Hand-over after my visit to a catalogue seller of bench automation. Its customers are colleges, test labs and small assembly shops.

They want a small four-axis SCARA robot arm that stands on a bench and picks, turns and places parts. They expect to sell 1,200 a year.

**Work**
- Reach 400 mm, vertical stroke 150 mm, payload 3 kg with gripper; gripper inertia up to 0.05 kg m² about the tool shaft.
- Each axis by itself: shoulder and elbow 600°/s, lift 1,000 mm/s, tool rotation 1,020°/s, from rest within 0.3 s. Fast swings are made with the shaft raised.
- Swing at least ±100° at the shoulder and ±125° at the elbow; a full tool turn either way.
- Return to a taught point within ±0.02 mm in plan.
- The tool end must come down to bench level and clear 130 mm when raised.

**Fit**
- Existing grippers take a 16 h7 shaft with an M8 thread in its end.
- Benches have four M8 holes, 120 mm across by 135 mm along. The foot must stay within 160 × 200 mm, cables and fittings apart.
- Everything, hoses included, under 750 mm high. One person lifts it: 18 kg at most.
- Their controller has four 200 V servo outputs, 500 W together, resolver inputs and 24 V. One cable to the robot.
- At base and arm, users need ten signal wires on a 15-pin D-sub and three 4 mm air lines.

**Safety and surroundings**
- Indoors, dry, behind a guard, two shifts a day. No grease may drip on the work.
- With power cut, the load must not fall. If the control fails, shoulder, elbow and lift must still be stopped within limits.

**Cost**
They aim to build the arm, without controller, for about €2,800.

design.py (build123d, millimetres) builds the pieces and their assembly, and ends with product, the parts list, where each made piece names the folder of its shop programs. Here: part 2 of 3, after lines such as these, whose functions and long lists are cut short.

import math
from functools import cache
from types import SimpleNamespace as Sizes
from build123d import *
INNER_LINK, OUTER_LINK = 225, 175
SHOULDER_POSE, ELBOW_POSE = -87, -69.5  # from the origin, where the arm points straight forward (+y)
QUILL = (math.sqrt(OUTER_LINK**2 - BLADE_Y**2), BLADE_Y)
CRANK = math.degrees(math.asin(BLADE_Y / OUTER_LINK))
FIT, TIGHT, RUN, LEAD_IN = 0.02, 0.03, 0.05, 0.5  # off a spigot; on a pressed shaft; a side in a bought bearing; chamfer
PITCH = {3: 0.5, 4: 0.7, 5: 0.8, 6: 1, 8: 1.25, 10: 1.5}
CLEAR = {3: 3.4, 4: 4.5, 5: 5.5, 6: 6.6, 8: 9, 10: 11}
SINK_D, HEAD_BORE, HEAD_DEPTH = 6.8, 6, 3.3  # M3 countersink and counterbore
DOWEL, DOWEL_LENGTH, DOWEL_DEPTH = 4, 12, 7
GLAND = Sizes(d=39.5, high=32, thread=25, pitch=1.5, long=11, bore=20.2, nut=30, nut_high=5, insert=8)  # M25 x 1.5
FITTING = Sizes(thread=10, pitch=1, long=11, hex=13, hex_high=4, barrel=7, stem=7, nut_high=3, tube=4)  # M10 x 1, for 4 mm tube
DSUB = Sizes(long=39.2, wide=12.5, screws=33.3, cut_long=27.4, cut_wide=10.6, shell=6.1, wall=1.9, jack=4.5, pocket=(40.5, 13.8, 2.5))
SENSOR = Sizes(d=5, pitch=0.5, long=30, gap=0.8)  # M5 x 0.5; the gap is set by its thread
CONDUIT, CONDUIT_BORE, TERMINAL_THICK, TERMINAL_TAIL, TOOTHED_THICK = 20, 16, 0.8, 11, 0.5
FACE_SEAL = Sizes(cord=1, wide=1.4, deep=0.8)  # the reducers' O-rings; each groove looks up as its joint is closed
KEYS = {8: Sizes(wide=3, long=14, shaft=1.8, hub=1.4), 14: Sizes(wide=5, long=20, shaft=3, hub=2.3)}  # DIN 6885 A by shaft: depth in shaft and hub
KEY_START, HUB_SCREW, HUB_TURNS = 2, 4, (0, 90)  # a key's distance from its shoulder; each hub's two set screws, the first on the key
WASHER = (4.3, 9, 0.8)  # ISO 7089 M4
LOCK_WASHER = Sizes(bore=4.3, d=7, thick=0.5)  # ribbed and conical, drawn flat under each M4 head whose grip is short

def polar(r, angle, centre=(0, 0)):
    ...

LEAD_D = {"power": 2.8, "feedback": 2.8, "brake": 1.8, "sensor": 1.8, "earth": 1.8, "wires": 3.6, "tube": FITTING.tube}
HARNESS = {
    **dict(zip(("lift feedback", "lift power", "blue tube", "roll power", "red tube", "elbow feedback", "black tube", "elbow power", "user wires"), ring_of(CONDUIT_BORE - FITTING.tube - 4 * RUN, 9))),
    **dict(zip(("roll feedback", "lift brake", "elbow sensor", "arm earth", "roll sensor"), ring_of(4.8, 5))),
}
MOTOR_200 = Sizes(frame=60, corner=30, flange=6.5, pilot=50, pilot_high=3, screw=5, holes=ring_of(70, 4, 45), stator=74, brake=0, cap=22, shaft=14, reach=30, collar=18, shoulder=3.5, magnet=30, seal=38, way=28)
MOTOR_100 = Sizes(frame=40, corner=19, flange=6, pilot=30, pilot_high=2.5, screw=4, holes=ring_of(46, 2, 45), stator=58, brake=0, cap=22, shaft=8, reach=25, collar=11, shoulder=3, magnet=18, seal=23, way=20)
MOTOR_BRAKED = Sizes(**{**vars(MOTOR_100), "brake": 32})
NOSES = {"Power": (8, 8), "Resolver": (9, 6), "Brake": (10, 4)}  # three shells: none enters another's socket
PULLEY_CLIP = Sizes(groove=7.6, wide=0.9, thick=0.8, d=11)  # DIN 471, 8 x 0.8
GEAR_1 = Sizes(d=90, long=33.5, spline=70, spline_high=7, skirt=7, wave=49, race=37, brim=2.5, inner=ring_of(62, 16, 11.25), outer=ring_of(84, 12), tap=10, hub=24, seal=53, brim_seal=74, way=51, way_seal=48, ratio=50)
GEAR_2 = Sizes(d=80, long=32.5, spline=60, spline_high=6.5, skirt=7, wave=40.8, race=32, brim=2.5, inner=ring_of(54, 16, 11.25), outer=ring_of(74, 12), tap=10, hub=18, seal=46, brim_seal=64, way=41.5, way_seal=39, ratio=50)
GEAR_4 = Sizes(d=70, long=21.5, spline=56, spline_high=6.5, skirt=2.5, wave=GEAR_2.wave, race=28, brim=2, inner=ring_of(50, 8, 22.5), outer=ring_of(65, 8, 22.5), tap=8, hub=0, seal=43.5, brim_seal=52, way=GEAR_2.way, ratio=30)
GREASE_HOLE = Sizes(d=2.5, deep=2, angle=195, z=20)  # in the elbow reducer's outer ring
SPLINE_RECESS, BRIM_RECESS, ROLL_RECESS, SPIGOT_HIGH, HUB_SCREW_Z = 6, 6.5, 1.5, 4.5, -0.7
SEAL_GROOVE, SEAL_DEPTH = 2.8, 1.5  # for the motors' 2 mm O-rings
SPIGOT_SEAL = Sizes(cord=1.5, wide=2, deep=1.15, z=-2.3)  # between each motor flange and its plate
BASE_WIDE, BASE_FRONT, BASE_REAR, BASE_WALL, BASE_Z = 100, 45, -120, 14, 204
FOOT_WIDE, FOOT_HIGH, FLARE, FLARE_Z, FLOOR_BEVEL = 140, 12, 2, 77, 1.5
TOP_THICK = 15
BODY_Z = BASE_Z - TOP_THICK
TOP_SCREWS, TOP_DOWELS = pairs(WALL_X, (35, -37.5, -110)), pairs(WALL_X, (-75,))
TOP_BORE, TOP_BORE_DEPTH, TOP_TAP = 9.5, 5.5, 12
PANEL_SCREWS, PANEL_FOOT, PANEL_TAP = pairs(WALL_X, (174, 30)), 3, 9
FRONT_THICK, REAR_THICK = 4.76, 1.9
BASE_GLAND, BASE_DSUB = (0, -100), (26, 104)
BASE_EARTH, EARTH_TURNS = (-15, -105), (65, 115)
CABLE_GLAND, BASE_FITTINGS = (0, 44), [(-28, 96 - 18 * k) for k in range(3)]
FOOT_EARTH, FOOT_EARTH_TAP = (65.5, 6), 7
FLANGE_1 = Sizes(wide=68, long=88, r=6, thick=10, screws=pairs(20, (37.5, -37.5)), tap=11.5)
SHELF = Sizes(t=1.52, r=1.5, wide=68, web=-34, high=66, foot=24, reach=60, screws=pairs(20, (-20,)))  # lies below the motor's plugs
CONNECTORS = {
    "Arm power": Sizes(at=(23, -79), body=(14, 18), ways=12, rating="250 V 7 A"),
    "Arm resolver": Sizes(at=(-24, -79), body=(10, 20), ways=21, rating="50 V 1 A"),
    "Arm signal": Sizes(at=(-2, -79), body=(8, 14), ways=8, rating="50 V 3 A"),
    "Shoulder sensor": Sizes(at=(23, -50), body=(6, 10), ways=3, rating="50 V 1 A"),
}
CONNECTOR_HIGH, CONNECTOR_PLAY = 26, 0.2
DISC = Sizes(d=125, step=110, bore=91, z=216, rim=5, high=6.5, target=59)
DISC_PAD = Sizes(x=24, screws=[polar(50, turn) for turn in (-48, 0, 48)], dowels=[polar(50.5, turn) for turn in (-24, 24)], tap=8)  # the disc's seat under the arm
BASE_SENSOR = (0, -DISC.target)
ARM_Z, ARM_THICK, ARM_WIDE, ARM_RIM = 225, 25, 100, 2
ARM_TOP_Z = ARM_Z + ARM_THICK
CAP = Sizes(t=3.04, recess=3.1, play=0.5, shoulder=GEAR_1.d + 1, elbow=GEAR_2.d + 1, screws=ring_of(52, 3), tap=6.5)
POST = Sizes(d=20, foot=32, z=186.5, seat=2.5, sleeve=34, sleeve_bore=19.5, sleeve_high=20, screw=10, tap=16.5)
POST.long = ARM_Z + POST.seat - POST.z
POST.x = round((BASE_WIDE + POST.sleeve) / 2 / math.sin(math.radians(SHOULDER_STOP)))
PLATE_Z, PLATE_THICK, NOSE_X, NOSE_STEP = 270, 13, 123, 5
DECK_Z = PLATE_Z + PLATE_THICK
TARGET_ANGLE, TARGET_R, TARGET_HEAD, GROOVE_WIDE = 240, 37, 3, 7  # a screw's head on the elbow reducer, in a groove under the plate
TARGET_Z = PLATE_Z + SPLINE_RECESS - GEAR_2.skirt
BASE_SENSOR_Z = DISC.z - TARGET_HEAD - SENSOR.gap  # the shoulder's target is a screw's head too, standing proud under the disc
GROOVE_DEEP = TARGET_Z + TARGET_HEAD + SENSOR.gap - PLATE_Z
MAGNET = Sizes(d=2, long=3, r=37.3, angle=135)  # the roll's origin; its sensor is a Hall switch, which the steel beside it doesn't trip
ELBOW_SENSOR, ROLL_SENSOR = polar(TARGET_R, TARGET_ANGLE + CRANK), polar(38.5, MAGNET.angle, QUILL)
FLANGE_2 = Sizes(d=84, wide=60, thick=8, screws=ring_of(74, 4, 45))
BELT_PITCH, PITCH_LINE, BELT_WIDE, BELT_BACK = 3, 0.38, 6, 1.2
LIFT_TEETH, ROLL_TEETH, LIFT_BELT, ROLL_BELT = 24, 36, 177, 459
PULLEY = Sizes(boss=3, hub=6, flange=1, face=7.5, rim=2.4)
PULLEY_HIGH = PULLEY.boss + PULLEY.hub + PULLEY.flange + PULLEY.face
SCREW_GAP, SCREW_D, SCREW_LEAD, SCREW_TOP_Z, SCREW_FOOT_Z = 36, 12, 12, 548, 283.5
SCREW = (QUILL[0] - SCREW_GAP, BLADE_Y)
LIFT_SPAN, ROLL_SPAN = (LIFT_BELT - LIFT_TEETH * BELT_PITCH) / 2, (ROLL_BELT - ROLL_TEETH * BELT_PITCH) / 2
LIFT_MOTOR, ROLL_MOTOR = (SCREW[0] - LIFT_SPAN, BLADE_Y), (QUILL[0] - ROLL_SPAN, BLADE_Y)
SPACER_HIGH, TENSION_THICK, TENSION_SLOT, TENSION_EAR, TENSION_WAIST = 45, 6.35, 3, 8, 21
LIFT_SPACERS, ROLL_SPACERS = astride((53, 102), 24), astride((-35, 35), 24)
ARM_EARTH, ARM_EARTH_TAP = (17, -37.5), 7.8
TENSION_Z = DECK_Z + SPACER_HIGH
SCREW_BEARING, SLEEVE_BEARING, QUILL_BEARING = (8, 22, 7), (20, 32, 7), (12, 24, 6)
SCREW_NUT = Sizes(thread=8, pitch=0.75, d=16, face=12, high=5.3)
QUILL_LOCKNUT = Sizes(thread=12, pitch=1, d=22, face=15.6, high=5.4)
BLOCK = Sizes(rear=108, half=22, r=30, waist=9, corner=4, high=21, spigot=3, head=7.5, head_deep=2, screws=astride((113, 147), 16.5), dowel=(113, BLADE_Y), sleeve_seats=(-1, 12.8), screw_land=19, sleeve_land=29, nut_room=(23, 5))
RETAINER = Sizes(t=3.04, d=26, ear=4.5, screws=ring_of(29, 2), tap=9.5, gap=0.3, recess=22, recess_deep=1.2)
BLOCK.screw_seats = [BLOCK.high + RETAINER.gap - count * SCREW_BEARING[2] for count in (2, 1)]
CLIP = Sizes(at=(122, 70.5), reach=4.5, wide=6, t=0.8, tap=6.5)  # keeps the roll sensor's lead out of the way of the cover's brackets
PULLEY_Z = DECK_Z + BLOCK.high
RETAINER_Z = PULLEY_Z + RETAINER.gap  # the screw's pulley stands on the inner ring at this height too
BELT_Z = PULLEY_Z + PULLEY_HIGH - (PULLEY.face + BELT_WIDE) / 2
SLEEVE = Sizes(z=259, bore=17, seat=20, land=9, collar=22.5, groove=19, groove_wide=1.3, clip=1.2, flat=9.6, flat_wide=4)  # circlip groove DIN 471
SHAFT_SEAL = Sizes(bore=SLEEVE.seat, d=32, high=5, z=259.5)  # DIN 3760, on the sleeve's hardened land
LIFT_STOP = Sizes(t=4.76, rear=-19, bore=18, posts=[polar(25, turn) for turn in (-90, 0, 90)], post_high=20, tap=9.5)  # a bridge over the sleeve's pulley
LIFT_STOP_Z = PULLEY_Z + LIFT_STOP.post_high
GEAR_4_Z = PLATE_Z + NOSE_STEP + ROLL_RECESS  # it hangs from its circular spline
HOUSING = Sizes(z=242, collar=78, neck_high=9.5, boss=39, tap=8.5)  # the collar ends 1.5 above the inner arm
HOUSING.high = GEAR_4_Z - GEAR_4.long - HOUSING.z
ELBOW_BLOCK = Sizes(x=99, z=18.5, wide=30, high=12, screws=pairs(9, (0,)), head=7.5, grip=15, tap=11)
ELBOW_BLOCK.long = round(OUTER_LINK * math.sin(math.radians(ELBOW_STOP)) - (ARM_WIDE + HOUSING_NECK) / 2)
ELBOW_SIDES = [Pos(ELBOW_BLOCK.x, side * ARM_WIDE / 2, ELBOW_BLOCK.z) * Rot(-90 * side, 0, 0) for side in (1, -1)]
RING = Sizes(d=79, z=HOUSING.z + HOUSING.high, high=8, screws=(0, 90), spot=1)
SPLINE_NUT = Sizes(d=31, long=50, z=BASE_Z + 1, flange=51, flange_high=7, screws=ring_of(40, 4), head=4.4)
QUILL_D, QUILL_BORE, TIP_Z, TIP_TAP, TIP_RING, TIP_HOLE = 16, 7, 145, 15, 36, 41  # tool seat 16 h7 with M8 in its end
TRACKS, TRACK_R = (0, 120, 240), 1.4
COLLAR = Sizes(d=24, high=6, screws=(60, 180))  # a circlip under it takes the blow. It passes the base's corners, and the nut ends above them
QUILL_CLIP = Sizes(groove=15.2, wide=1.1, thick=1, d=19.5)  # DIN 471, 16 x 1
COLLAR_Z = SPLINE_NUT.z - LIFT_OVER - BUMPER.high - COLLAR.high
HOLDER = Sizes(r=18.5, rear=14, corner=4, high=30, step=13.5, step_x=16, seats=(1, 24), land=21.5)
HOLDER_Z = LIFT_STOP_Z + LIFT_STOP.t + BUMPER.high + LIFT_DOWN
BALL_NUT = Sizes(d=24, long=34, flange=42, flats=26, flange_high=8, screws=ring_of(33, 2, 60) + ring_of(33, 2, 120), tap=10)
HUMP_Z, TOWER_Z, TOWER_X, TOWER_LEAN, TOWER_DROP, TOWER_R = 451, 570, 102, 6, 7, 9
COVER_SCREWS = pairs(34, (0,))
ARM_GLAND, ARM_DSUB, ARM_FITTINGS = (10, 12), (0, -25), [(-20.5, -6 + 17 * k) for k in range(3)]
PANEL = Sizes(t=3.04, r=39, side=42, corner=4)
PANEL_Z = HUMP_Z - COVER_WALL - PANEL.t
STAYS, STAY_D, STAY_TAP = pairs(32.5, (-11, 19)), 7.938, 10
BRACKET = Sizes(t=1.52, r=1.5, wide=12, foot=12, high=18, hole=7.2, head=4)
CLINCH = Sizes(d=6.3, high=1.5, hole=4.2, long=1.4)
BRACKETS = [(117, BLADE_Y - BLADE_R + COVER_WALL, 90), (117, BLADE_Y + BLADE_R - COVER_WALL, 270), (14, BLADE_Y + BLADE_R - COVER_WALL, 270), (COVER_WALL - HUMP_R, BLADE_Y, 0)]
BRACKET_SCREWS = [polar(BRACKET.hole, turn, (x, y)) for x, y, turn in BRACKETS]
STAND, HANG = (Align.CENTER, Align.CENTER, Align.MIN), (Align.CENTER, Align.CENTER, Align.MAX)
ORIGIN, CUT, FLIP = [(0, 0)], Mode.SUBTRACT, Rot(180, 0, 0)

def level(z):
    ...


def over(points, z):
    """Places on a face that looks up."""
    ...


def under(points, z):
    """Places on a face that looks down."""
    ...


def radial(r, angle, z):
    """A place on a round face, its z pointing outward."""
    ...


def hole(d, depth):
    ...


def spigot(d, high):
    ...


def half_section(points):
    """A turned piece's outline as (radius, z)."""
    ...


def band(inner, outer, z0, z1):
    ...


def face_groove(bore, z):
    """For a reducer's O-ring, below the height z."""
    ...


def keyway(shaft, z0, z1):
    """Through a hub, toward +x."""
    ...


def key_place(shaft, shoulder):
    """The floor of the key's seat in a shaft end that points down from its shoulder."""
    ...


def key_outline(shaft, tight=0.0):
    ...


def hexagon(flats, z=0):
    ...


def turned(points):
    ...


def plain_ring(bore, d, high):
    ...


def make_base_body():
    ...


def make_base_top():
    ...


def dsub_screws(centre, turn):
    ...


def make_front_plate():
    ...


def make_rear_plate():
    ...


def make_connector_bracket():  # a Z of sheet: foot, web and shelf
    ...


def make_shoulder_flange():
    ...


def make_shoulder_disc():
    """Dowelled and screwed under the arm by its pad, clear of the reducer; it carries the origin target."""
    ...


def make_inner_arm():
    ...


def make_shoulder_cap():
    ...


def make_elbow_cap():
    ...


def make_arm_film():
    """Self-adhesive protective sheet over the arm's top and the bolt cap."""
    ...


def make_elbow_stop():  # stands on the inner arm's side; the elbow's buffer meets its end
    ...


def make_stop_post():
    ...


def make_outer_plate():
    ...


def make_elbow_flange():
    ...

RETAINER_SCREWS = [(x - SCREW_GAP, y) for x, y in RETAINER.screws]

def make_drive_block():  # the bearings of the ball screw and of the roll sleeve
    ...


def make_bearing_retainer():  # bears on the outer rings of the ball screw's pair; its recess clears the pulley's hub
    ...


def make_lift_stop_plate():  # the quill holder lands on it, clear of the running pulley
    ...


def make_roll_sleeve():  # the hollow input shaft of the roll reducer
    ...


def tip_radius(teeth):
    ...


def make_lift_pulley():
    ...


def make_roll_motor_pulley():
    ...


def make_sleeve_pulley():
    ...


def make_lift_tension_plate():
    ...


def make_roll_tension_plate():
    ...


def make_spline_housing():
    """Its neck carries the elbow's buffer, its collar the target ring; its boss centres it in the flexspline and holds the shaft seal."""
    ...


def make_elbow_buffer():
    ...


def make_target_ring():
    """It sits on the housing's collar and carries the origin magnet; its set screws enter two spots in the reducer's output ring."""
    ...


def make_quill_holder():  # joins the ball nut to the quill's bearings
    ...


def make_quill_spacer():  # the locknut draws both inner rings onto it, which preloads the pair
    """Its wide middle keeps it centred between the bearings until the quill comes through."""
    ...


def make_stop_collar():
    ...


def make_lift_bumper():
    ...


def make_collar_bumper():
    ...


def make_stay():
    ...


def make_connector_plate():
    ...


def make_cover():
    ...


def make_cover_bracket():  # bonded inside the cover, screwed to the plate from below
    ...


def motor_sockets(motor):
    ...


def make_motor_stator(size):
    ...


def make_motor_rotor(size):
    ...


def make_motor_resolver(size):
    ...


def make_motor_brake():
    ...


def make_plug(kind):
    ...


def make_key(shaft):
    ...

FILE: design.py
def make_circular_spline(g):
    r = (g.spline - FIT) / 2
    with BuildPart() as part:
        revolve(half_section([(g.wave / 2 + 0.8, 0), (r - 0.3, 0), (r, 0.3), (r, g.spline_high), (g.wave / 2 + 0.8, g.spline_high)]), Axis.Z)
        with over(g.inner, 0):
            Hole(CLEAR[3] / 2)
        if g is not GEAR_1:
            revolve(face_groove(g.seal, FACE_SEAL.deep), Axis.Z, mode=CUT)
    return part.part


def race(g, gap):
    """The V in which the crossed rollers run, from below."""
    middle = (g.spline_high + g.long - g.brim) / 2
    return [(g.race + gap, middle - 2), (g.race + 2 + gap, middle), (g.race + gap, middle + 2)]


def make_bearing_inner(g):
    bore, top = g.wave / 2 + 1, g.long - g.brim - 0.3
    with BuildPart() as part:
        revolve(half_section([(bore, g.spline_high), (g.race - RUN, g.spline_high), *race(g, -RUN), (g.race - RUN, top), (bore, top)]), Axis.Z)
        with under(g.inner, g.spline_high):
            hole(3, g.tap)
    return part.part


def make_bearing_outer(g):
    r, top = (g.d - FIT) / 2, g.long - g.brim
    with BuildPart() as part:
        revolve(half_section([(g.race + RUN, g.skirt), *race(g, RUN), (g.race + RUN, top), (r, top), (r, g.skirt + 0.3), (r - 0.3, g.skirt)]), Axis.Z)
        with over(g.outer, top):
            Hole(3 / 2)
        revolve(band(g.race, g.race + 2, g.skirt, g.skirt + 3), Axis.Z, mode=CUT)
        if g is GEAR_2:
            with Locations(radial(g.d / 2, GREASE_HOLE.angle, GREASE_HOLE.z)):
                hole(GREASE_HOLE.d, GREASE_HOLE.deep)
        if g is GEAR_4:
            with Locations(*[radial(r, -turn, g.long - RING.high / 2) for turn in RING.screws]):
                hole(3 + 2 * RUN, RING.spot)
    return part.part


def make_lip_seal(g):
    return turned([(g.race - RUN / 2, g.skirt + 0.5), (g.race + 2, g.skirt + 0.5), (g.race + 2, g.skirt + 3), (g.race + 1, g.skirt + 3), (g.race + 1, g.skirt + 1.3), (g.race - RUN / 2, g.skirt + 1)])


def make_flexspline(g):
    cup, r, neck = g.wave / 2 + RUN, (g.d - FIT) / 2, g.long - g.brim
    with BuildPart() as part:
        revolve(half_section([(cup, 1), (cup + 0.7, 1), (cup + 0.7, neck), (r, neck), (r, g.long - 0.3), (r - 0.3, g.long), (cup, g.long)]), Axis.Z)
        with over(g.outer, g.long):
            Hole(CLEAR[3] / 2)
        if g is GEAR_1:
            revolve(face_groove(g.brim_seal, g.long), Axis.Z, mode=CUT)
    return part.part


def make_wave_generator(g, bore, hub_long=0.0):
    top = g.spline_high + 2
    with BuildPart() as part:
        revolve(half_section([(bore / 2, 1), (g.wave / 2 - 0.3, 1), (g.wave / 2, 1.3), (g.wave / 2, top - 0.3), (g.wave / 2 - 0.3, top), (bore / 2, top)]), Axis.Z)
        if g.hub:
            revolve(band(bore / 2, g.hub / 2, -hub_long, 1), Axis.Z)
            with Locations(*[radial(g.hub / 2, turn, HUB_SCREW_Z) for turn in HUB_TURNS]):
                hole(3, g.hub / 2)
            keyway(bore, -hub_long, top)
    return part.part


def make_shaft_seal():
    """Its lip and its open side look up, toward the grease."""
    s = SHAFT_SEAL
    lip, r = (s.bore - FIT) / 2, (s.d + TIGHT) / 2
    return turned([(lip + 1, 0), (r, 0), (r, s.high), (r - 1.2, s.high), (r - 1.2, 1.2), (lip + 2, 1.2), (lip + 2, s.high - 1), (lip, s.high - 1), (lip, s.high - 2)])


def bearing_rings(bore, d, wide):
    """The inner ring, and the outer ring with the balls' room."""
    rim, c = bore + 0.32 * (d - bore), 0.3
    return plain_ring(bore, rim, wide), turned([(rim / 2 + 0.2, 0), (d / 2 - c, 0), (d / 2, c), (d / 2, wide - c), (d / 2 - c, wide), (rim / 2 + 0.2, wide)])


def angular_rings(bore, d, wide):
    """The inner ring carries the balls as a bead, the outer has their track."""
    depth, rings = (d - bore) / 2, []
    for outer in (False, True):
        with BuildPart() as part:
            revolve(band(d / 2 - 0.3 * depth, d / 2, 0, wide) if outer else band(bore / 2, bore / 2 + 0.32 * depth, 0, wide), Axis.Z)
            with Locations((0, 0, wide / 2)):
                Torus((bore + d) / 4, 0.28 * depth + FIT * outer, mode=CUT if outer else Mode.ADD)
        rings.append(part.part)
    return rings


def make_ball_screw():
    r, end, shoulder, top = SCREW_D / 2, (SCREW_BEARING[0] - FIT / 2) / 2, RETAINER_Z + PULLEY_HIGH - SCREW_FOOT_Z, SCREW_TOP_Z - SCREW_FOOT_Z
    with BuildPart() as part:
        revolve(half_section([(0, 0), (end - LEAD_IN, 0), (end, LEAD_IN), (end, shoulder), (r, shoulder), (r, top - 1), (r - 1, top), (0, top)]), Axis.Z)
        extrude(key_place(SCREW_BEARING[0], shoulder) * key_outline(SCREW_BEARING[0], FIT), SCREW_D, mode=CUT)
    return part.part


def make_ball_nut():
    n = BALL_NUT
    with BuildPart() as part:
        with BuildSketch():
            Circle(n.flange / 2)
            Rectangle(n.flats, n.flange, mode=Mode.INTERSECT)
            with Locations(*n.screws):
                Circle(CLEAR[4] / 2, mode=CUT)
        extrude(amount=-n.flange_high)
        spigot(n.d, n.long)
        Hole(SCREW_D / 2 + RUN)
    return part.part


QUILL_SHOULDER = HOLDER_Z + HOLDER.seats[0] - TIP_Z
QUILL_NUT = HOLDER_Z + HOLDER.high - TIP_Z
QUILL_LONG = QUILL_NUT + 8


def make_quill():
    r, neck, c = QUILL_D / 2, (QUILL_BEARING[0] - FIT / 2) / 2, LEAD_IN
    with BuildPart() as part:
        revolve(half_section([(4, 0), (r - c, 0), (r, c), (r, QUILL_SHOULDER), (neck, QUILL_SHOULDER), (neck, QUILL_LONG - c), (neck - c, QUILL_LONG), (QUILL_BORE / 2, QUILL_LONG), (QUILL_BORE / 2, TIP_TAP), (4, TIP_TAP)]), Axis.Z)
        for z in (TIP_RING, COLLAR_Z - TIP_Z - QUILL_CLIP.wide):
            revolve(band(QUILL_CLIP.groove / 2, r, z, z + QUILL_CLIP.wide), Axis.Z, mode=CUT)
        with Locations(radial(r, 90, TIP_HOLE)):
            hole(3, QUILL_D)
        with over([polar(r, turn) for turn in TRACKS], QUILL_SHOULDER):
            hole(2 * TRACK_R, QUILL_SHOULDER - COLLAR_Z + TIP_Z)
    return part.part


def make_spline_nut():
    n = SPLINE_NUT
    face, r = HOUSING.z - n.z, (n.d - FIT) / 2
    with BuildPart() as part:
        revolve(half_section([(QUILL_D / 2 + RUN, 0), (r - LEAD_IN, 0), (r, LEAD_IN), (r, n.long - LEAD_IN), (r - LEAD_IN, n.long), (QUILL_D / 2 + RUN, n.long)]), Axis.Z)
        revolve(band(r, n.flange / 2, face - n.flange_high, face), Axis.Z)
        with over([polar(QUILL_D / 2, turn) for turn in TRACKS], 2):
            Cylinder(TRACK_R - 0.03, n.long - 4, align=STAND)  # the rows of balls
        with under(n.screws, face - n.flange_high):
            hole(CLEAR[4], n.flange_high)
            hole(8, n.head)
    return part.part


def make_locknut(n):
    """A slotted bearing nut; a friction ring in it keeps the preload."""
    with BuildPart() as part:
        revolve(half_section([(n.thread / 2, 0), (n.face / 2, 0), (n.face / 2, 0.6), (n.d / 2, 0.6), (n.d / 2, n.high), (n.thread / 2, n.high)]), Axis.Z)
        with PolarLocations(n.d / 2, 4):
            Box(3, 3, 2 * n.high, mode=CUT)
    return part.part


def make_circlip(groove, d, thick):
    with BuildPart() as part:
        revolve(band(groove / 2, d / 2, 0, thick), Axis.Z, 335)
    return part.part


def make_belt(teeth, span):
    # Only its back, lying on the tips of the pulleys' teeth; its own teeth are left off
    with BuildPart() as part:
        with BuildSketch():
            with Locations((span / 2, 0)):
                SlotCenterToCenter(span, 2 * (tip_radius(teeth) + BELT_BACK))
                SlotCenterToCenter(span, 2 * tip_radius(teeth) + FIT, mode=CUT)
        extrude(amount=BELT_WIDE)
    return part.part


def make_gland():
    g, bore = GLAND, GLAND.bore / 2
    with BuildPart() as part:
        revolve(half_section([(bore, -g.long), (g.thread / 2, -g.long), (g.thread / 2, 0), (g.d / 2, 0), (g.d / 2, 8), (g.d / 2 - 1, 9), (17, 9), (17, 11.5), (g.d / 2 - 1, 11.5), (g.d / 2, 12.5), (g.d / 2, 23), (13.5, 31), (12, 31), (12, g.high), (bore, g.high)]), Axis.Z)
        with Locations((0, 0, 11.5)), PolarLocations(g.d / 2 + 2.5, 6):
            Box(8, g.d, g.high, align=STAND, mode=CUT)
        with Locations((0, 0, 2.5)), PolarLocations(g.d / 2 + 2.5, 2, 30):
            Box(8, g.d, 7, align=STAND, mode=CUT)
    return part.part


def make_gland_insert():  # takes the pull and the twist off the leads
    # It is slit to each hole, so that leads go in with their plugs on; the closed slits are left off
    with BuildPart() as part:
        with BuildSketch(level(-GLAND.long)):
            Circle(GLAND.bore / 2)
            for name, place in HARNESS.items():
                with Locations(place):
                    Circle(LEAD_D[name.split()[1]] / 2 + RUN, mode=CUT)
        extrude(amount=GLAND.insert)
    return part.part


def make_nut(d, flats, high):
    with BuildPart() as part:
        extrude(hexagon(flats), high)
        Hole(d / 2)
    return part.part


def make_clinch_nut():
    n, shank = CLINCH, (CLINCH.hole + TIGHT) / 2
    return turned([(1.5, -n.long), (shank, -n.long), (shank, 0), (n.d / 2, 0), (n.d / 2, n.high), (1.5, n.high)])


def make_fitting():
    f = FITTING
    with BuildPart() as part:
        extrude(hexagon(f.hex), f.hex_high)
        Cylinder(f.thread / 2, f.long, align=HANG)
        Hole(f.tube / 2 + 0.1)
        with over(ORIGIN, f.hex_high):
            hole(f.stem, 3)
    return part.part


def make_fitting_barrel():
    stem, top = FITTING.stem / 2, FITTING.barrel
    return turned([(2.1, -3), (stem, -3), (stem, 0), (5.5, 0), (5.5, top - 0.6), (4.9, top), (stem, top), (stem, top - 3), (2.1, top - 3)])


def make_release_collar():
    stem = (FITTING.stem + TIGHT) / 2
    return turned([(2.1, -3), (stem, -3), (stem, 2), (5, 2), (5, 3.5), (4.4, 4.2), (2.1, 4.2)])


def dsub_shell(z, grow=0.0):
    with BuildSketch(level(z)) as sketch:
        Trapezoid(25 + 2 * grow, 8 + 2 * grow, 80)
        fillet(sketch.vertices(), 2.5 + grow)
    return sketch.sketch


def make_dsub():
    with BuildPart() as part:
        with BuildSketch():
            RectangleRounded(DSUB.long, DSUB.wide, 1.5)
        extrude(amount=-1)
        with over(dsub_screws((0, 0), 0), 0):
            Cylinder(2.5, 5, align=HANG)
            Hole(3 / 2)
        Box(26, 10, 8, align=HANG)
        extrude(dsub_shell(0), DSUB.shell)
        with over([(2.74 * (k - (count - 1) / 2), y) for count, y in ((8, -1.42), (7, 1.42)) for k in range(count)], DSUB.shell):
            hole(1.1, 4)
    return part.part


def make_dust_cap():
    with BuildPart() as part:
        extrude(dsub_shell(0, 1), 6.5)
        extrude(dsub_shell(0, -TIGHT), DSUB.shell - DSUB.wall, mode=CUT)
    return part.part


def make_stud(flats, high, d, long, tap):
    """A hexagon with a stud below and a thread in its top: spacer or jack screw."""
    with BuildPart() as part:
        extrude(hexagon(flats), high)
        Cylinder(d / 2, long, align=HANG)
        with over(ORIGIN, high):
            hole(d, tap)
    return part.part


def make_sensor():
    """Its sensing face at z = 0."""
    return turned([(0, 0), (SENSOR.d / 2, 0), (SENSOR.d / 2, SENSOR.long), (0, SENSOR.long)])


def make_panel_connector(wide, long):
    """A mated pair; its flange lies on the shelf and its two wings catch under it."""
    with BuildPart() as part:
        Box(wide, long, CONNECTOR_HIGH)
        Box(wide, long + 3, 1.5, align=STAND)
        with BuildSketch(Plane.YZ):
            Polygon((-long / 2, -8), (long / 2, -8), (long / 2 + 0.6, -SHELF.t - 0.05), (-long / 2 - 0.6, -SHELF.t - 0.05), align=None)
        extrude(amount=2, both=True)
        with Locations(*[(0, side * (long / 2 - 1.4), -0.1) for side in (1, -1)]):
            Box(wide, 1.2, 10, align=HANG, mode=CUT)
    return part.part


def make_lead_clip():
    """A foot for its screw, and a ring that the lead is pushed into."""
    c, d = CLIP, LEAD_D["sensor"] + 2 * RUN
    with BuildPart() as part:
        with BuildSketch(Plane.YZ):
            Polygon((-c.wide / 2, 0), (c.reach, 0), (c.reach, c.t), (-c.wide / 2, c.t), align=None)
            with Locations((c.reach, c.t + d / 2)):
                Rectangle(d + 1.2, d + 2 * c.t)
                Circle(d / 2, mode=CUT)
                Rectangle(0.6 * d, d, align=(Align.CENTER, Align.MIN), mode=CUT)
        extrude(amount=c.wide / 2, both=True)
        with over(ORIGIN, c.t):
            hole(CLEAR[3], c.t)
    return part.part


def make_ring_terminal():
    with BuildPart() as part:
        with BuildSketch():
            Circle(4)
            Rectangle(TERMINAL_TAIL + 1.5, 3.4, align=(Align.MIN, Align.CENTER))
            Circle(WASHER[0] / 2, mode=CUT)
        extrude(amount=TERMINAL_THICK)
    return part.part


def make_toothed_washer():
    with BuildPart() as part:
        with BuildSketch():
            Circle(4)
            Circle(WASHER[0] / 2, mode=CUT)
            with PolarLocations(4, 11):
                Rectangle(1.6, 0.6, mode=CUT)
        extrude(amount=TOOTHED_THICK)
    return part.part


def screw_body(profile, d, long, key=0, top=0, deep=0):
    """A head's outline from its bearing face up, on a shank that points down."""
    with BuildPart() as part:
        revolve(half_section([(0, -long), (0.38 * d, -long), (d / 2, 0.12 * d - long), *profile, (0, top)]), Axis.Z)
        if key:
            extrude(hexagon(key, top), -deep, mode=CUT)
        else:
            with over(ORIGIN, top), PolarLocations(0, 2, angular_range=180):
                Box(d, 0.22 * d, deep, align=HANG, mode=CUT)
    return part.part


@cache
def cap_screw(d, long):
    r, key = {3: (2.75, 2.5), 4: (3.5, 3), 5: (4.25, 4), 10: (8, 8)}[d]
    return screw_body([(d / 2, 0), (r, 0), (r, 0.9 * d), (r - 0.09 * d, d)], d, long, key, d, 0.55 * d)


@cache
def pan_screw(d, long):
    r, high = {3: (2.8, 2.4), 4: (4, 3.1)}[d]
    return screw_body([(d / 2, 0), (r, 0), (r, 0.45 * high), (0.85 * r, 0.78 * high), (0.58 * r, high)], d, long, 0, high, 0.6 * high)


@cache
def button_screw(long):
    return screw_body([(2, 0), (3.8, 0), (3.8, 0.33), (3.45, 0.88), (1.55, 2.2)], 4, long, 2.5, 2.2, 1.3)


@cache
def sunk_screw(long):
    return screw_body([(1.5, -1.86), (3.36, 0)], 3, long, 2, 0, 1.3)


@cache
def set_screw(long):
    return screw_body([(1.5, 0)], 3, long, 1.5, 0, 0.4 * long)


@cache
def dowel(d, long):
    c = d / 10
    return turned([(0, 0), (d / 2 - c, 0), (d / 2, c), (d / 2, long - c), (d / 2 - c, long), (0, long)])


def o_ring(bore, cord):
    with BuildPart() as part:
        Torus((bore + cord) / 2, cord / 2)
    return part.part


# ================================ Frames ================================
INNER = Rot(0, 0, 90 + SHOULDER_POSE)
ELBOW = INNER * Pos(INNER_LINK, 0, 0)
ARM_SIDES = [INNER * Pos(0, 0, ARM_Z) * place for place in ELBOW_SIDES]
OUTER = ELBOW * Rot(0, 0, ELBOW_POSE - CRANK)
ON_QUILL, ON_SCREW = OUTER * Pos(*QUILL), OUTER * Pos(*SCREW)
FRONT = Pos(0, BASE_FRONT + FRONT_THICK, 0) * Rot(0, 0, 180) * Rot(90, 0, 0)  # outer faces of the plates: x across, y up
REAR = Pos(0, BASE_REAR - REAR_THICK, 0) * Rot(90, 0, 0)
PANEL_TOP = OUTER * Pos(0, 0, PANEL_Z + PANEL.t)
GEAR_1_FOOT, GEAR_2_FOOT = Pos(0, 0, BASE_Z - SPLINE_RECESS), Pos(0, 0, PLATE_Z + SPLINE_RECESS) * FLIP
SHOULDER_FLANGE, ELBOW_FLANGE = Pos(0, 0, BODY_Z) * FLIP, OUTER * Pos(0, 0, DECK_Z)
SHOULDER_MOTOR = SHOULDER_FLANGE * Pos(0, 0, FLANGE_1.thick) * Rot(0, 0, 90)
ELBOW_MOTOR = ELBOW_FLANGE * Pos(0, 0, FLANGE_2.thick) * Rot(0, 0, -90)
LIFT_PLATE, ROLL_PLATE = OUTER * Pos(*LIFT_MOTOR, TENSION_Z), OUTER * Pos(*ROLL_MOTOR, TENSION_Z)
LIFT_DRIVE, ROLL_DRIVE = LIFT_PLATE * Pos(0, 0, TENSION_THICK) * Rot(0, 0, 180), ROLL_PLATE * Pos(0, 0, TENSION_THICK) * Rot(0, 0, -90)
SHOULDER_WAVE, ELBOW_WAVE = GEAR_1_FOOT * Rot(0, 0, -90), OUTER * Rot(0, 0, -90) * GEAR_2_FOOT
SHOULDER_HUB, ELBOW_HUB = TOP_THICK - SPLINE_RECESS + FLANGE_1.thick - MOTOR_200.shoulder, PLATE_THICK - SPLINE_RECESS + FLANGE_2.thick - MOTOR_100.shoulder
ROLL_GEAR = ON_QUILL * Pos(0, 0, GEAR_4_Z) * FLIP
SCREW_PULLEY, DRIVEN_PULLEY = ON_SCREW * Pos(0, 0, RETAINER_Z), Pos(0, 0, PULLEY_Z)
MOTOR_PULLEY = Pos(0, 0, -MOTOR_100.shoulder) * FLIP
SHELF_Z = FOOT_HIGH + SHELF.high + SHELF.t
DRIVES = {"Shoulder": (SHOULDER_MOTOR, MOTOR_200), "Elbow": (ELBOW_MOTOR, MOTOR_100), "Lift": (LIFT_DRIVE, MOTOR_BRAKED), "Roll": (ROLL_DRIVE, MOTOR_100)}
PLUGS = {kind: {axis: frame * motor_sockets(motor)[kind] for axis, (frame, motor) in DRIVES.items() if kind in motor_sockets(motor)} for kind in NOSES}
MOTOR_KEYS = [frame * key_place(motor.shaft, -motor.shoulder) for frame, motor in DRIVES.values()]
SMALL_KEYS = MOTOR_KEYS[1:] + [SCREW_PULLEY * key_place(SCREW_BEARING[0], PULLEY_HIGH)]
KEYED = {shaft: (shaft / 2 - key.shaft + key.wide, (shaft - FIT) / 2) for shaft, key in KEYS.items()}  # where a hub's two set screws bear
FITTINGS = [REAR * Pos(*p) for p in BASE_FITTINGS] + [PANEL_TOP * Pos(*p) for p in ARM_FITTINGS]
DSUBS = [REAR * Pos(*BASE_DSUB) * Rot(0, 0, 90), PANEL_TOP * Pos(*ARM_DSUB)]
GLANDS = [Pos(*BASE_GLAND, BASE_Z), REAR * Pos(*CABLE_GLAND), PANEL_TOP * Pos(*ARM_GLAND)]
TERMINALS = [Pos(*BASE_EARTH, FOOT_HIGH + TERMINAL_THICK * k) * Rot(0, 0, turn) for k, turn in enumerate(EARTH_TURNS)] + [OUTER * Pos(*ARM_EARTH, DECK_Z) * Rot(0, 0, 180)]
EARTH_WASHERS = [place * Pos(0, 0, TERMINAL_THICK) for place in TERMINALS[1:]] + [REAR * Pos(*FOOT_EARTH, -REAR_THICK)]
HUB_SCREWS = [
    *[frame * radial(r + HUB_SCREW, turn, HUB_SCREW_Z) for frame, m in ((SHOULDER_WAVE, MOTOR_200), (ELBOW_WAVE, MOTOR_100)) for turn, r in zip(HUB_TURNS, KEYED[m.shaft])],
    *[frame * radial(r + HUB_SCREW, turn, PULLEY.boss + PULLEY.hub / 2) for frame in (LIFT_DRIVE * MOTOR_PULLEY, SCREW_PULLEY, ROLL_DRIVE * MOTOR_PULLEY) for turn, r in zip(HUB_TURNS, KEYED[MOTOR_100.shaft])],
    *[ON_QUILL * DRIVEN_PULLEY * radial(SLEEVE.flat + HUB_SCREW, turn, PULLEY.boss + PULLEY.hub / 2) for turn in HUB_TURNS],
]


def at(frame, points, z, piece, down=False):
    """Copies of a piece at points of a frame; down turns them over."""
    return [frame * Pos(x, y, z) * Rot(180 * down, 0, 0) * piece for x, y in points]


def each(name, count, first=1):
    return [f"{name}-{k}" for k in range(first, first + count)]


def one(*names):
    return [f"{name}-1" for name in names]


def spot(frame, *point):
    return list((frame * Pos(*point)).position)


def way(frame, *direction):
    return list((frame * Pos(*direction)).position - frame.position)


def lead(body, frame, name, *corners):
    """A lead along straight runs, its corners bent at a little over three diameters."""
    owner, kind = name.split()
    d, colour = LEAD_D[kind], {"power": "orange", "feedback": "grey", "brake": "yellow", "sensor": "black", "earth": "#9ab520", "wires": "grey", "tube": owner}[kind]
    points = [Vector(spot(frame, *c)) for c in corners]
    runs = [(b - a).normalized() for a, b in zip(points, points[1:])]
    through = [(points[0], runs[0])]
    for corner, before, after in zip(points[1:], runs, runs[1:]):
        back = 3.1 * d * math.tan(math.radians(before.get_angle(after)) / 2)
        through += [(corner - before * back, before), (corner + after * back, after)]
    return {"d": d, "finish": f"{colour} plastic", "through": [[body, list(p), list(v)] for p, v in through + [(points[-1], runs[-1])]]}


def put(copies, direction=None, travel=40):
    return {"put": copies, "from": direction, "travel": travel} if direction else {"put": copies}


def group(name, *steps):
    return {"group": name, "steps": list(steps)}


if __name__ == "__main__":
    WORLD = Location()
    gland, fitting, collar, dsub, sensor, terminal = make_gland(), make_fitting(), make_release_collar(), make_dsub(), make_sensor(), make_ring_terminal()
    gland_nut, fitting_nut, sensor_nut = make_nut(GLAND.thread, GLAND.nut, GLAND.nut_high), make_nut(FITTING.thread, FITTING.hex, FITTING.nut_high), make_nut(SENSOR.d, 8, 2.5)
    barrel, jack_screw, spacer = make_fitting_barrel(), make_stud(4.75, DSUB.jack, 3, 6, 4), make_stud(7, SPACER_HIGH, 4, 8, 10)
    lift_pulley, bracket, quill_clip = make_lift_pulley(), make_cover_bracket(), make_circlip(QUILL_CLIP.groove, QUILL_CLIP.d, QUILL_CLIP.thick)
    shelf = {name: Pos(*c.at, SHELF_Z) * make_panel_connector(*c.body) for name, c in CONNECTORS.items()}
    lock_washer = plain_ring(LOCK_WASHER.bore, LOCK_WASHER.d, LOCK_WASHER.thick)
    SEAL_Z, NUT_SCREW_Z = FACE_SEAL.deep / 2, HOUSING.z - SPLINE_NUT.flange_high + SPLINE_NUT.head
    screw_seats, sleeve_seats = [[DECK_Z + z for z in seats] for seats in (BLOCK.screw_seats, BLOCK.sleeve_seats)]
    quill_seats = [HOLDER_Z + z for z in HOLDER.seats]
    rings = {SCREW_BEARING: angular_rings(*SCREW_BEARING), SLEEVE_BEARING: bearing_rings(*SLEEVE_BEARING), QUILL_BEARING: angular_rings(*QUILL_BEARING)}
    tall = Pos(0, 0, FITTING.hex_high + FITTING.barrel)

    assembly = Compound(children=[
        make_base_body(),  # Base body-1
        Pos(0, 0, BODY_Z) * make_base_top(),  # Base top plate-1
        *at(WORLD, TOP_SCREWS, BASE_Z - TOP_BORE_DEPTH, cap_screw(5, 20)),  # Top plate screw
        *at(WORLD, TOP_DOWELS, BODY_Z - DOWEL_DEPTH, dowel(DOWEL, DOWEL_LENGTH)),  # Dowel
        FRONT * Pos(0, 0, -FRONT_THICK) * make_front_plate(),  # Front plate-1
        *at(FRONT, PANEL_SCREWS, 0, pan_screw(4, 12)),  # Front plate screw
        REAR * Pos(0, 0, -REAR_THICK) * make_rear_plate(),  # Rear plate-1
        *at(REAR, PANEL_SCREWS, 0, lock_washer),  # Lock washer
        *at(REAR, PANEL_SCREWS, LOCK_WASHER.thick, button_screw(10)),  # Rear plate screw
        EARTH_WASHERS[2] * Pos(0, 0, TOOTHED_THICK) * pan_screw(4, 6),  # Foot earth screw-1
        Pos(0, 0, FOOT_HIGH) * make_connector_bracket(),  # Connector bracket-1
        *at(WORLD, SHELF.screws, FOOT_HIGH + SHELF.t, lock_washer),  # Lock washer
        *at(WORLD, SHELF.screws, FOOT_HIGH + SHELF.t + LOCK_WASHER.thick, cap_screw(4, 10)),  # Shelf screw
        shelf["Arm power"],  # Arm power connector-1
        shelf["Arm resolver"],  # Arm resolver connector-1
        shelf["Arm signal"],  # Arm signal connector-1
        shelf["Shoulder sensor"],  # Shoulder sensor connector-1
        *[place * terminal for place in TERMINALS],  # Earth terminal
        *[place * make_toothed_washer() for place in EARTH_WASHERS],  # Toothed washer
        *[place * Pos(0, 0, TOOTHED_THICK) * pan_screw(4, 8) for place in EARTH_WASHERS[:2]],  # Earth screw
        *[place * gland for place in GLANDS],  # Gland
        *[place * make_gland_insert() for place in GLANDS],  # Gland insert
        *[place * Pos(0, 0, -t - GLAND.nut_high) * gland_nut for place, t in zip(GLANDS[1:], (REAR_THICK, PANEL.t))],  # Gland nut
        *[place * fitting for place in FITTINGS],  # Air fitting
        *[place * Pos(0, 0, -(REAR_THICK, PANEL.t)[k // 3] - FITTING.nut_high) * fitting_nut for k, place in enumerate(FITTINGS)],  # Fitting nut
        *[place * Pos(0, 0, FITTING.hex_high) * barrel for k, place in enumerate(FITTINGS) if k % 3],  # Fitting barrel
        *[place * Pos(0, 0, FITTING.hex_high) * collar for place in FITTINGS[0::3]],  # Black release collar
        *[place * tall * collar for place in FITTINGS[1::3]],  # Red release collar
        *[place * tall * collar for place in FITTINGS[2::3]],  # Blue release collar
        *[place * Pos(0, 0, -DSUB.wall) * dsub for place in DSUBS],  # User socket
        *[copy for place in DSUBS for copy in at(place, dsub_screws((0, 0), 0), 0, jack_screw)],  # Jack screw
        DSUBS[1] * make_dust_cap(),  # Dust cap-1
        *[place * make_plug("Power") for place in PLUGS["Power"].values()],  # Power plug
        *[place * make_plug("Resolver") for place in PLUGS["Resolver"].values()],  # Resolver plug
        *[place * make_plug("Brake") for place in PLUGS["Brake"].values()],  # Brake plug

        *[place * sensor for place in (Pos(*BASE_SENSOR, BASE_SENSOR_Z) * FLIP, OUTER * Pos(*ELBOW_SENSOR, PLATE_Z + GROOVE_DEEP))],  # Origin sensor
        OUTER * Pos(*ROLL_SENSOR, RING.z + RING.high + SENSOR.gap) * sensor,  # Roll origin switch-1
        *[place * sensor_nut for place in (Pos(*BASE_SENSOR, BASE_Z), OUTER * Pos(*ELBOW_SENSOR, DECK_Z), OUTER * Pos(*ROLL_SENSOR, DECK_Z))],  # Sensor nut
        *[place * set_screw(HUB_SCREW) for place in HUB_SCREWS],  # Hub set screw
        MOTOR_KEYS[0] * make_key(MOTOR_200.shaft),  # Shoulder key-1
        *[place * make_key(MOTOR_100.shaft) for place in SMALL_KEYS],  # Hub key
        *[drive * MOTOR_PULLEY * Pos(0, 0, PULLEY_HIGH) * make_circlip(PULLEY_CLIP.groove, PULLEY_CLIP.d, PULLEY_CLIP.thick) for drive in (LIFT_DRIVE, ROLL_DRIVE)],  # Pulley circlip

        SHOULDER_FLANGE * make_shoulder_flange(),  # Shoulder motor flange-1
        SHOULDER_FLANGE * Pos(0, 0, SPIGOT_SEAL.z) * o_ring(GEAR_1.way_seal, SPIGOT_SEAL.cord),  # Shoulder flange O-ring-1
        *at(SHOULDER_FLANGE, FLANGE_1.screws, FLANGE_1.thick, cap_screw(5, 20)),  # Shoulder flange screw
        SHOULDER_MOTOR * make_motor_stator("200 W"),  # Shoulder motor stator-1
        SHOULDER_MOTOR * make_motor_rotor("200 W"),  # Shoulder motor rotor-1
        SHOULDER_MOTOR * make_motor_resolver("200 W"),  # Shoulder resolver-1
        *at(SHOULDER_MOTOR, MOTOR_200.holes, MOTOR_200.flange, cap_screw(5, 16)),  # Shoulder motor screw
        SHOULDER_MOTOR * Pos(0, 0, -MOTOR_200.pilot_high - SEAL_DEPTH / 2) * o_ring(MOTOR_200.seal, 2),  # Shoulder motor O-ring-1
        SHOULDER_WAVE * make_wave_generator(GEAR_1, MOTOR_200.shaft, SHOULDER_HUB),  # Shoulder wave generator-1
        GEAR_1_FOOT * make_circular_spline(GEAR_1),  # Shoulder circular spline-1
        GEAR_1_FOOT * make_bearing_inner(GEAR_1),  # Shoulder crossed-roller inner ring-1
        INNER * GEAR_1_FOOT * make_bearing_outer(GEAR_1),  # Shoulder crossed-roller outer ring-1
        INNER * GEAR_1_FOOT * make_lip_seal(GEAR_1),  # Shoulder lip seal-1
        INNER * GEAR_1_FOOT * make_flexspline(GEAR_1),  # Shoulder flexspline-1
        GEAR_1_FOOT * Pos(0, 0, -SEAL_Z) * o_ring(GEAR_1.seal, FACE_SEAL.cord),  # Shoulder spline O-ring-1
        GEAR_1_FOOT * Pos(0, 0, GEAR_1.long - SEAL_Z) * o_ring(GEAR_1.brim_seal, FACE_SEAL.cord),  # Shoulder output O-ring-1
        *at(WORLD, GEAR_1.inner, BODY_Z + HEAD_DEPTH, cap_screw(3, 20), True),  # Shoulder spline screw
        *at(INNER, GEAR_1.outer, ARM_TOP_Z - BRIM_RECESS, cap_screw(3, 20)),  # Shoulder output screw
        INNER * Pos(0, 0, DISC.z) * make_shoulder_disc(),  # Shoulder disc-1
        INNER * Pos(-DISC.target, 0, DISC.z) * FLIP * cap_screw(3, 4),  # Shoulder target screw-1
        *at(INNER, DISC_PAD.dowels, ARM_Z + DOWEL_DEPTH, dowel(DOWEL, DOWEL_LENGTH), True),  # Disc dowel
        *at(INNER, DISC_PAD.screws, DISC.z + HEAD_DEPTH, cap_screw(3, 12), True),  # Disc screw

        INNER * Pos(0, 0, ARM_Z) * make_inner_arm(),  # Inner arm-1
        INNER * Pos(0, 0, ARM_TOP_Z - CAP.recess) * make_shoulder_cap(),  # Shoulder bolt cap-1
        ELBOW * Pos(0, 0, ARM_Z + CAP.recess) * FLIP * make_elbow_cap(),  # Elbow bolt cap-1
        *at(INNER, CAP.screws, ARM_TOP_Z - CAP.recess + CAP.t - 0.04, sunk_screw(8)),  # Cap screw
        *at(ELBOW, CAP.screws, ARM_Z + CAP.recess - CAP.t + 0.04, sunk_screw(8), True),  # Cap screw
        INNER * Pos(0, 0, ARM_TOP_Z) * make_arm_film(),  # Protective film-1
        INNER * Pos(POST.x, 0, POST.z) * make_stop_post(),  # Stop post-1
        INNER * Pos(POST.x, 0, POST.z) * plain_ring(POST.sleeve_bore, POST.sleeve, POST.sleeve_high),  # Stop sleeve-1
        INNER * Pos(POST.x, 0, POST.z) * FLIP * cap_screw(POST.screw, 55),  # Stop post screw-1
        *[place * make_elbow_stop() for place in ARM_SIDES],  # Elbow stop
        *[copy for place in ARM_SIDES for copy in at(place, ELBOW_BLOCK.screws, ELBOW_BLOCK.grip, cap_screw(4, 25))],  # Elbow stop screw

        ELBOW * GEAR_2_FOOT * make_bearing_outer(GEAR_2),  # Elbow crossed-roller outer ring-1
        ELBOW * GEAR_2_FOOT * make_lip_seal(GEAR_2),  # Elbow lip seal-1
        ELBOW * GEAR_2_FOOT * make_flexspline(GEAR_2),  # Elbow flexspline-1
        OUTER * GEAR_2_FOOT * make_bearing_inner(GEAR_2),  # Elbow crossed-roller inner ring-1
        OUTER * GEAR_2_FOOT * make_circular_spline(GEAR_2),  # Elbow circular spline-1
        ELBOW_WAVE * make_wave_generator(GEAR_2, MOTOR_100.shaft, ELBOW_HUB),  # Elbow wave generator-1
        OUTER * GEAR_2_FOOT * Pos(0, 0, SEAL_Z) * o_ring(GEAR_2.seal, FACE_SEAL.cord),  # Elbow spline O-ring-1
        ELBOW * GEAR_2_FOOT * Pos(0, 0, GEAR_2.long + SEAL_Z) * o_ring(GEAR_2.brim_seal, FACE_SEAL.cord),  # Elbow output O-ring-1
        ELBOW * Pos(*polar(TARGET_R, TARGET_ANGLE), TARGET_Z) * cap_screw(3, 6),  # Elbow target screw-1
        *at(ELBOW, GEAR_2.outer, ARM_Z + BRIM_RECESS, cap_screw(3, 20), True),  # Elbow output screw
        *at(OUTER, GEAR_2.inner, DECK_Z - HEAD_DEPTH, cap_screw(3, 16)),  # Elbow spline screw
        OUTER * Pos(0, 0, PLATE_Z) * make_outer_plate(),  # Outer arm plate-1
        ELBOW_FLANGE * make_elbow_flange(),  # Elbow motor flange-1
        ELBOW_FLANGE * Pos(0, 0, SPIGOT_SEAL.z) * o_ring(GEAR_2.way_seal, SPIGOT_SEAL.cord),  # Elbow flange O-ring-1
        *at(ELBOW_FLANGE, FLANGE_2.screws, FLANGE_2.thick, cap_screw(4, 16)),  # Elbow flange screw
        ELBOW_MOTOR * make_motor_stator("100 W"),  # Elbow motor stator-1
        ELBOW_MOTOR * make_motor_rotor("100 W"),  # Elbow motor rotor-1
        ELBOW_MOTOR * make_motor_resolver("100 W"),  # Elbow resolver-1
        *at(ELBOW_MOTOR, MOTOR_100.holes, MOTOR_100.flange, cap_screw(4, 12)),  # Elbow motor screw
        ELBOW_MOTOR * Pos(0, 0, -MOTOR_100.pilot_high - SEAL_DEPTH / 2) * o_ring(MOTOR_100.seal, 2),  # Elbow motor O-ring-1

        ON_QUILL * Pos(0, 0, DECK_Z) * make_drive_block(),  # Drive block-1
        *at(OUTER, [BLOCK.dowel], DECK_Z - DOWEL_DEPTH, dowel(DOWEL, DOWEL_LENGTH)),  # Dowel
        *at(OUTER, BLOCK.screws, DECK_Z + BLOCK.high - BLOCK.head_deep, cap_screw(4, 25)),  # Block screw
        OUTER * Pos(*CLIP.at, PULLEY_Z) * make_lead_clip(),  # Lead clip-1
        OUTER * Pos(*CLIP.at, PULLEY_Z + CLIP.t) * pan_screw(3, 6),  # Lead clip screw-1
        *at(ON_QUILL, LIFT_STOP.posts, PULLEY_Z, make_stud(7, LIFT_STOP.post_high, 4, 8, 8)),  # Lift stop spacer
        ON_QUILL * Pos(0, 0, LIFT_STOP_Z) * make_lift_stop_plate(),  # Lift stop plate-1
        *at(ON_QUILL, LIFT_STOP.posts, LIFT_STOP_Z + LIFT_STOP.t, cap_screw(4, 10)),  # Lift stop screw
        ON_QUILL * Pos(0, 0, LIFT_STOP_Z + LIFT_STOP.t) * make_lift_bumper(),  # Lift bumper-1
        *at(OUTER, LIFT_SPACERS + ROLL_SPACERS, DECK_Z, spacer),  # Motor spacer
        *at(OUTER, LIFT_SPACERS + ROLL_SPACERS, TENSION_Z + TENSION_THICK, plain_ring(*WASHER)),  # Tension washer
        *at(OUTER, LIFT_SPACERS + ROLL_SPACERS, TENSION_Z + TENSION_THICK + WASHER[2], cap_screw(4, 12)),  # Tension screw
        LIFT_PLATE * make_lift_tension_plate(),  # Lift tension plate-1
        LIFT_DRIVE * make_motor_stator("braked"),  # Lift motor stator-1
        LIFT_DRIVE * make_motor_rotor("braked"),  # Lift motor rotor-1
        LIFT_DRIVE * make_motor_brake(),  # Lift brake-1
        LIFT_DRIVE * make_motor_resolver("braked"),  # Lift resolver-1
        *at(LIFT_DRIVE, MOTOR_100.holes, MOTOR_100.flange, cap_screw(4, 12)),  # Lift motor screw
        LIFT_DRIVE * MOTOR_PULLEY * lift_pulley,  # Lift pulley-1
        SCREW_PULLEY * lift_pulley,  # Lift pulley-2
        OUTER * Pos(*LIFT_MOTOR, BELT_Z) * make_belt(LIFT_TEETH, LIFT_SPAN),  # Lift belt-1
        ON_SCREW * Pos(0, 0, SCREW_FOOT_Z) * make_ball_screw(),  # Ball screw-1
        ON_SCREW * Pos(0, 0, HOLDER_Z + HOLDER.step) * make_ball_nut(),  # Ball nut-1
        *[ON_SCREW * Pos(0, 0, z) * rings[SCREW_BEARING][0] for z in screw_seats],  # Screw bearing inner ring
        *[ON_SCREW * Pos(0, 0, z) * rings[SCREW_BEARING][1] for z in screw_seats],  # Screw bearing outer ring
        ON_SCREW * Pos(0, 0, screw_seats[0]) * FLIP * make_locknut(SCREW_NUT),  # Screw locknut-1
        ON_SCREW * Pos(0, 0, RETAINER_Z) * make_bearing_retainer(),  # Bearing retainer-1
        *at(ON_QUILL, RETAINER_SCREWS, RETAINER_Z + RETAINER.t, cap_screw(3, 12)),  # Retainer screw
        ON_QUILL * Pos(0, 0, HOLDER_Z) * make_quill_holder(),  # Quill holder-1
        *at(ON_SCREW, BALL_NUT.screws, HOLDER_Z + HOLDER.step - BALL_NUT.flange_high, cap_screw(4, 16), True),  # Ball nut screw
        *[ON_QUILL * Pos(0, 0, z) * rings[QUILL_BEARING][0] for z in quill_seats],  # Quill bearing inner ring
        *[ON_QUILL * Pos(0, 0, z) * rings[QUILL_BEARING][1] for z in quill_seats],  # Quill bearing outer ring
        ON_QUILL * Pos(0, 0, quill_seats[0] + QUILL_BEARING[2]) * make_quill_spacer(),  # Quill spacer-1

        ROLL_PLATE * make_roll_tension_plate(),  # Roll tension plate-1
        ROLL_DRIVE * make_motor_stator("100 W"),  # Roll motor stator-1
        ROLL_DRIVE * make_motor_rotor("100 W"),  # Roll motor rotor-1
        ROLL_DRIVE * make_motor_resolver("100 W"),  # Roll resolver-1
        *at(ROLL_DRIVE, MOTOR_100.holes, MOTOR_100.flange, cap_screw(4, 12)),  # Roll motor screw
        ROLL_DRIVE * MOTOR_PULLEY * make_roll_motor_pulley(),  # Roll motor pulley-1
        ON_QUILL * DRIVEN_PULLEY * make_sleeve_pulley(),  # Sleeve pulley-1
        OUTER * Pos(*ROLL_MOTOR, BELT_Z) * make_belt(ROLL_TEETH, ROLL_SPAN),  # Roll belt-1
        ON_QUILL * Pos(0, 0, SLEEVE.z) * make_roll_sleeve(),  # Roll sleeve-1
        *[ON_QUILL * Pos(0, 0, z) * rings[SLEEVE_BEARING][0] for z in sleeve_seats],  # Sleeve bearing inner ring
        *[ON_QUILL * Pos(0, 0, z) * rings[SLEEVE_BEARING][1] for z in sleeve_seats],  # Sleeve bearing outer ring
        ON_QUILL * Pos(0, 0, sleeve_seats[1] + SLEEVE_BEARING[2]) * make_circlip(SLEEVE.groove, 23.5, SLEEVE.clip),  # Sleeve circlip-1
        ROLL_GEAR * make_wave_generator(GEAR_4, SLEEVE.seat),  # Roll wave generator-1
        ROLL_GEAR * make_flexspline(GEAR_4),  # Roll flexspline-1
        ROLL_GEAR * make_bearing_outer(GEAR_4),  # Roll crossed-roller outer ring-1
        ROLL_GEAR * make_bearing_inner(GEAR_4),  # Roll crossed-roller inner ring-1
        ROLL_GEAR * make_circular_spline(GEAR_4),  # Roll circular spline-1
        ROLL_GEAR * make_lip_seal(GEAR_4),  # Roll lip seal-1
        ROLL_GEAR * Pos(0, 0, SEAL_Z) * o_ring(GEAR_4.seal, FACE_SEAL.cord),  # Roll spline O-ring-1
        ROLL_GEAR * Pos(0, 0, GEAR_4.long + SEAL_Z) * o_ring(GEAR_4.brim_seal, FACE_SEAL.cord),  # Roll output O-ring-1
        ON_QUILL * Pos(0, 0, SHAFT_SEAL.z) * make_shaft_seal(),  # Roll shaft seal-1
        *at(ON_QUILL, GEAR_4.inner, DECK_Z - HEAD_DEPTH, cap_screw(3, 16)),  # Roll reducer screw
        *at(ON_QUILL, GEAR_4.outer, HOUSING.z + HOUSING.neck_high + 0.04, sunk_screw(12), True),  # Roll output screw
        ON_QUILL * Pos(0, 0, HOUSING.z) * make_spline_housing(),  # Spline nut housing-1
        ON_QUILL * Pos(0, 0, RING.z) * make_target_ring(),  # Roll target ring-1
        *[ON_QUILL * radial((GEAR_4.d - FIT) / 2 - RING.spot + 5, turn, RING.z + RING.high / 2) * set_screw(5) for turn in RING.screws],  # Ring set screw
        ON_QUILL * Pos(*polar(MAGNET.r, MAGNET.angle), RING.z + RING.high - MAGNET.long) * Cylinder(MAGNET.d / 2, MAGNET.long, align=STAND),  # Origin magnet-1
        ON_QUILL * Pos(0, 0, HOUSING.z) * make_elbow_buffer(),  # Elbow buffer-1
        ON_QUILL * Pos(0, 0, SPLINE_NUT.z) * make_spline_nut(),  # Spline nut-1
        *at(ON_QUILL, SPLINE_NUT.screws, NUT_SCREW_Z, lock_washer, True),  # Lock washer
        *at(ON_QUILL, SPLINE_NUT.screws, NUT_SCREW_Z - LOCK_WASHER.thick, cap_screw(4, 10), True),  # Spline nut screw
        ON_QUILL * Pos(0, 0, TIP_Z) * make_quill(),  # Quill-1
        ON_QUILL * Pos(0, 0, TIP_Z + QUILL_NUT) * make_locknut(QUILL_LOCKNUT),  # Quill locknut-1
        ON_QUILL * Pos(0, 0, COLLAR_Z) * make_stop_collar(),  # Stop collar-1
        *[ON_QUILL * radial(QUILL_D / 2 + HUB_SCREW, turn, COLLAR_Z + COLLAR.high / 2) * set_screw(HUB_SCREW) for turn in COLLAR.screws],  # Collar screw
        ON_QUILL * Pos(0, 0, COLLAR_Z + COLLAR.high) * make_collar_bumper(),  # Collar bumper-1
        ON_QUILL * Pos(0, 0, COLLAR_Z - QUILL_CLIP.thick) * quill_clip,  # Collar circlip-1
        ON_QUILL * Pos(0, 0, TIP_Z + TIP_RING) * quill_clip,  # Tool retaining ring-1

        *at(ELBOW_FLANGE, STAYS, FLANGE_2.thick, make_stay()),  # Stay
        *at(ELBOW_FLANGE, STAYS, 0.04, sunk_screw(12), True),  # Stay screw
        *at(PANEL_TOP, STAYS, -0.04, sunk_screw(12)),  # Stay screw
        OUTER * Pos(0, 0, PANEL_Z) * make_connector_plate(),  # Connector plate-1
        OUTER * Pos(0, 0, DECK_Z) * make_cover(),  # Cover-1
        *at(OUTER, COVER_SCREWS, HUMP_Z, pan_screw(3, 6)),  # Cover top screw
        *[OUTER * Pos(x, y, DECK_Z) * Rot(0, 0, turn) * bracket for x, y, turn in BRACKETS],  # Cover bracket
        *at(OUTER, BRACKET_SCREWS, DECK_Z + BRACKET.t, make_clinch_nut()),  # Clinch nut
        *at(OUTER, BRACKET_SCREWS, PLATE_Z + BRACKET.head, cap_screw(3, 12), True),  # Cover bracket screw
    ])

    UP, DOWN, AHEAD, BEHIND = [0, 0, 1], [0, 0, -1], [0, 1, 0], [0, -1, 0]
    SILVER, STEEL, BLACK = "#c3c5cb paint", "steel", "black plastic"

    def made(folder, material, finish, **more):
        return {"folder": folder, "material": material, "finish": finish, **more}

    def bought(name, finish=None, grams=None, material=None, **more):
        return {k: v for k, v in {"bought": name, "finish": finish, "grams": grams, "material": material, **more}.items() if v is not None}

    def thread(male, d, pitch, z0, z1, points=ORIGIN):
        return [{"male": male, "d": d, "pitch": pitch, "from": [x, y, z0], "to": [x, y, z1]} for x, y in points]

    def motor_pieces(axis, name, stator, rotor, resolver):
        return {f"{axis} motor stator": bought(name, "#2b2b2e paint", stator), f"{axis} motor rotor": bought(name, STEEL, rotor), f"{axis} resolver": bought(name, BLACK, resolver)}

    def reducer_pieces(axis, g, name, finish, grams):
        hub = [{"male": False, "d": 3, "pitch": PITCH[3], "from": [*polar(g.hub / 2, turn), HUB_SCREW_Z], "to": [*polar(g.hub / 2 - deep, turn), HUB_SCREW_Z]} for turn, deep in zip(HUB_TURNS, (3, 4.5)) if g.hub]
        return {
            f"{axis} wave generator": bought(name, STEEL, grams[0], threads=hub),
            f"{axis} flexspline": bought(name, finish, grams[1]),
            f"{axis} circular spline": bought(name, finish, grams[2]),
            f"{axis} crossed-roller inner ring": bought(name, STEEL, grams[3], threads=thread(False, 3, PITCH[3], g.spline_high, g.spline_high + g.tap, g.inner)),
            f"{axis} crossed-roller outer ring": bought(name, finish, grams[4], threads=thread(False, 3, PITCH[3], g.long - g.brim, g.skirt, g.outer)),
            f"{axis} lip seal": bought(name, "black rubber", 2, "rubber NBR"),
        }

    def motor(axis):
        return one(f"{axis} motor stator", f"{axis} motor rotor", f"{axis} resolver") + one("Lift brake") * (axis == "Lift")

    def reducer(axis):
        return one(*[f"{axis} {part}" for part in ("circular spline", "crossed-roller inner ring", "crossed-roller outer ring", "flexspline", "lip seal")])

    def bearing(name, k):
        return [f"{name} bearing inner ring-{k}", f"{name} bearing outer ring-{k}"]

    def air_fitting(k):
        side, lane = divmod(k, 3)
        return [f"Air fitting-{k + 1}", f"{('Black', 'Red', 'Blue')[lane]} release collar-{side + 1}"] + [f"Fitting barrel-{2 * side + lane}"] * bool(lane)

    def outward(place):
        return way(place, 0, 0, 1)

    def plug(kind, axis):
        return f"{kind} plug-{list(PLUGS[kind]).index(axis) + 1}"

    def plugs(axis):
        return [put([plug(kind, axis)], outward(places[axis]), 10) for kind, places in PLUGS.items() if axis in places]

    def hub_key(k):
        return put([f"Hub key-{k}"], outward(SMALL_KEYS[k - 1]), 10)

    def hub_screws(*numbers):
        return [put([f"Hub set screw-{k}"], outward(HUB_SCREWS[k - 1]), 15) for k in numbers]

    def panel_steps(side, out, back):
        """The gland, air fittings and user socket of the rear plate (0) or the connector plate (1)."""
        return [
            put([f"Gland-{side + 2}", f"Gland insert-{side + 2}"], out), put([f"Gland nut-{side + 1}"], back),
            *[step for k in range(3 * side, 3 * side + 3) for step in (put(air_fitting(k), out), put([f"Fitting nut-{k + 1}"], back))],
            put([f"User socket-{side + 1}"], back), put(each("Jack screw", 2, 2 * side + 1), out),
        ]

    ALU, ALU_SHEET, TURNING, STAINLESS, SHEET = "aluminium 6061-T6", "aluminium 5052-H32", "free-cutting steel 11SMnPb30", "stainless steel 304", "steel DC01"
    SERVO = "AC servo motor 200 V 100 W, 0.32 N m, 6000 rpm, 40 mm frame, with shaft seal, resolver"
    BRAKED = SERVO + " and spring-applied brake, 24 V 0.25 A"
    BALL_SCREW, BALL_SPLINE = "ball screw 12 x 12 with flanged nut, ends machined", "hollow ball spline 16 with flanged nut, ends machined"
    CONDUIT_GLAND = "gland M25 x 1.5 for 20 mm conduit or cable, with slit multi-hole strain-relief insert"
    UNION = "bulkhead push-in union for 4 mm tube, M10 x 1"
    pieces = {
        "Base body": made("base_body", "aluminium 6063-T6", "aluminium"),
        "Base top plate": made("base_top", ALU, "aluminium"),
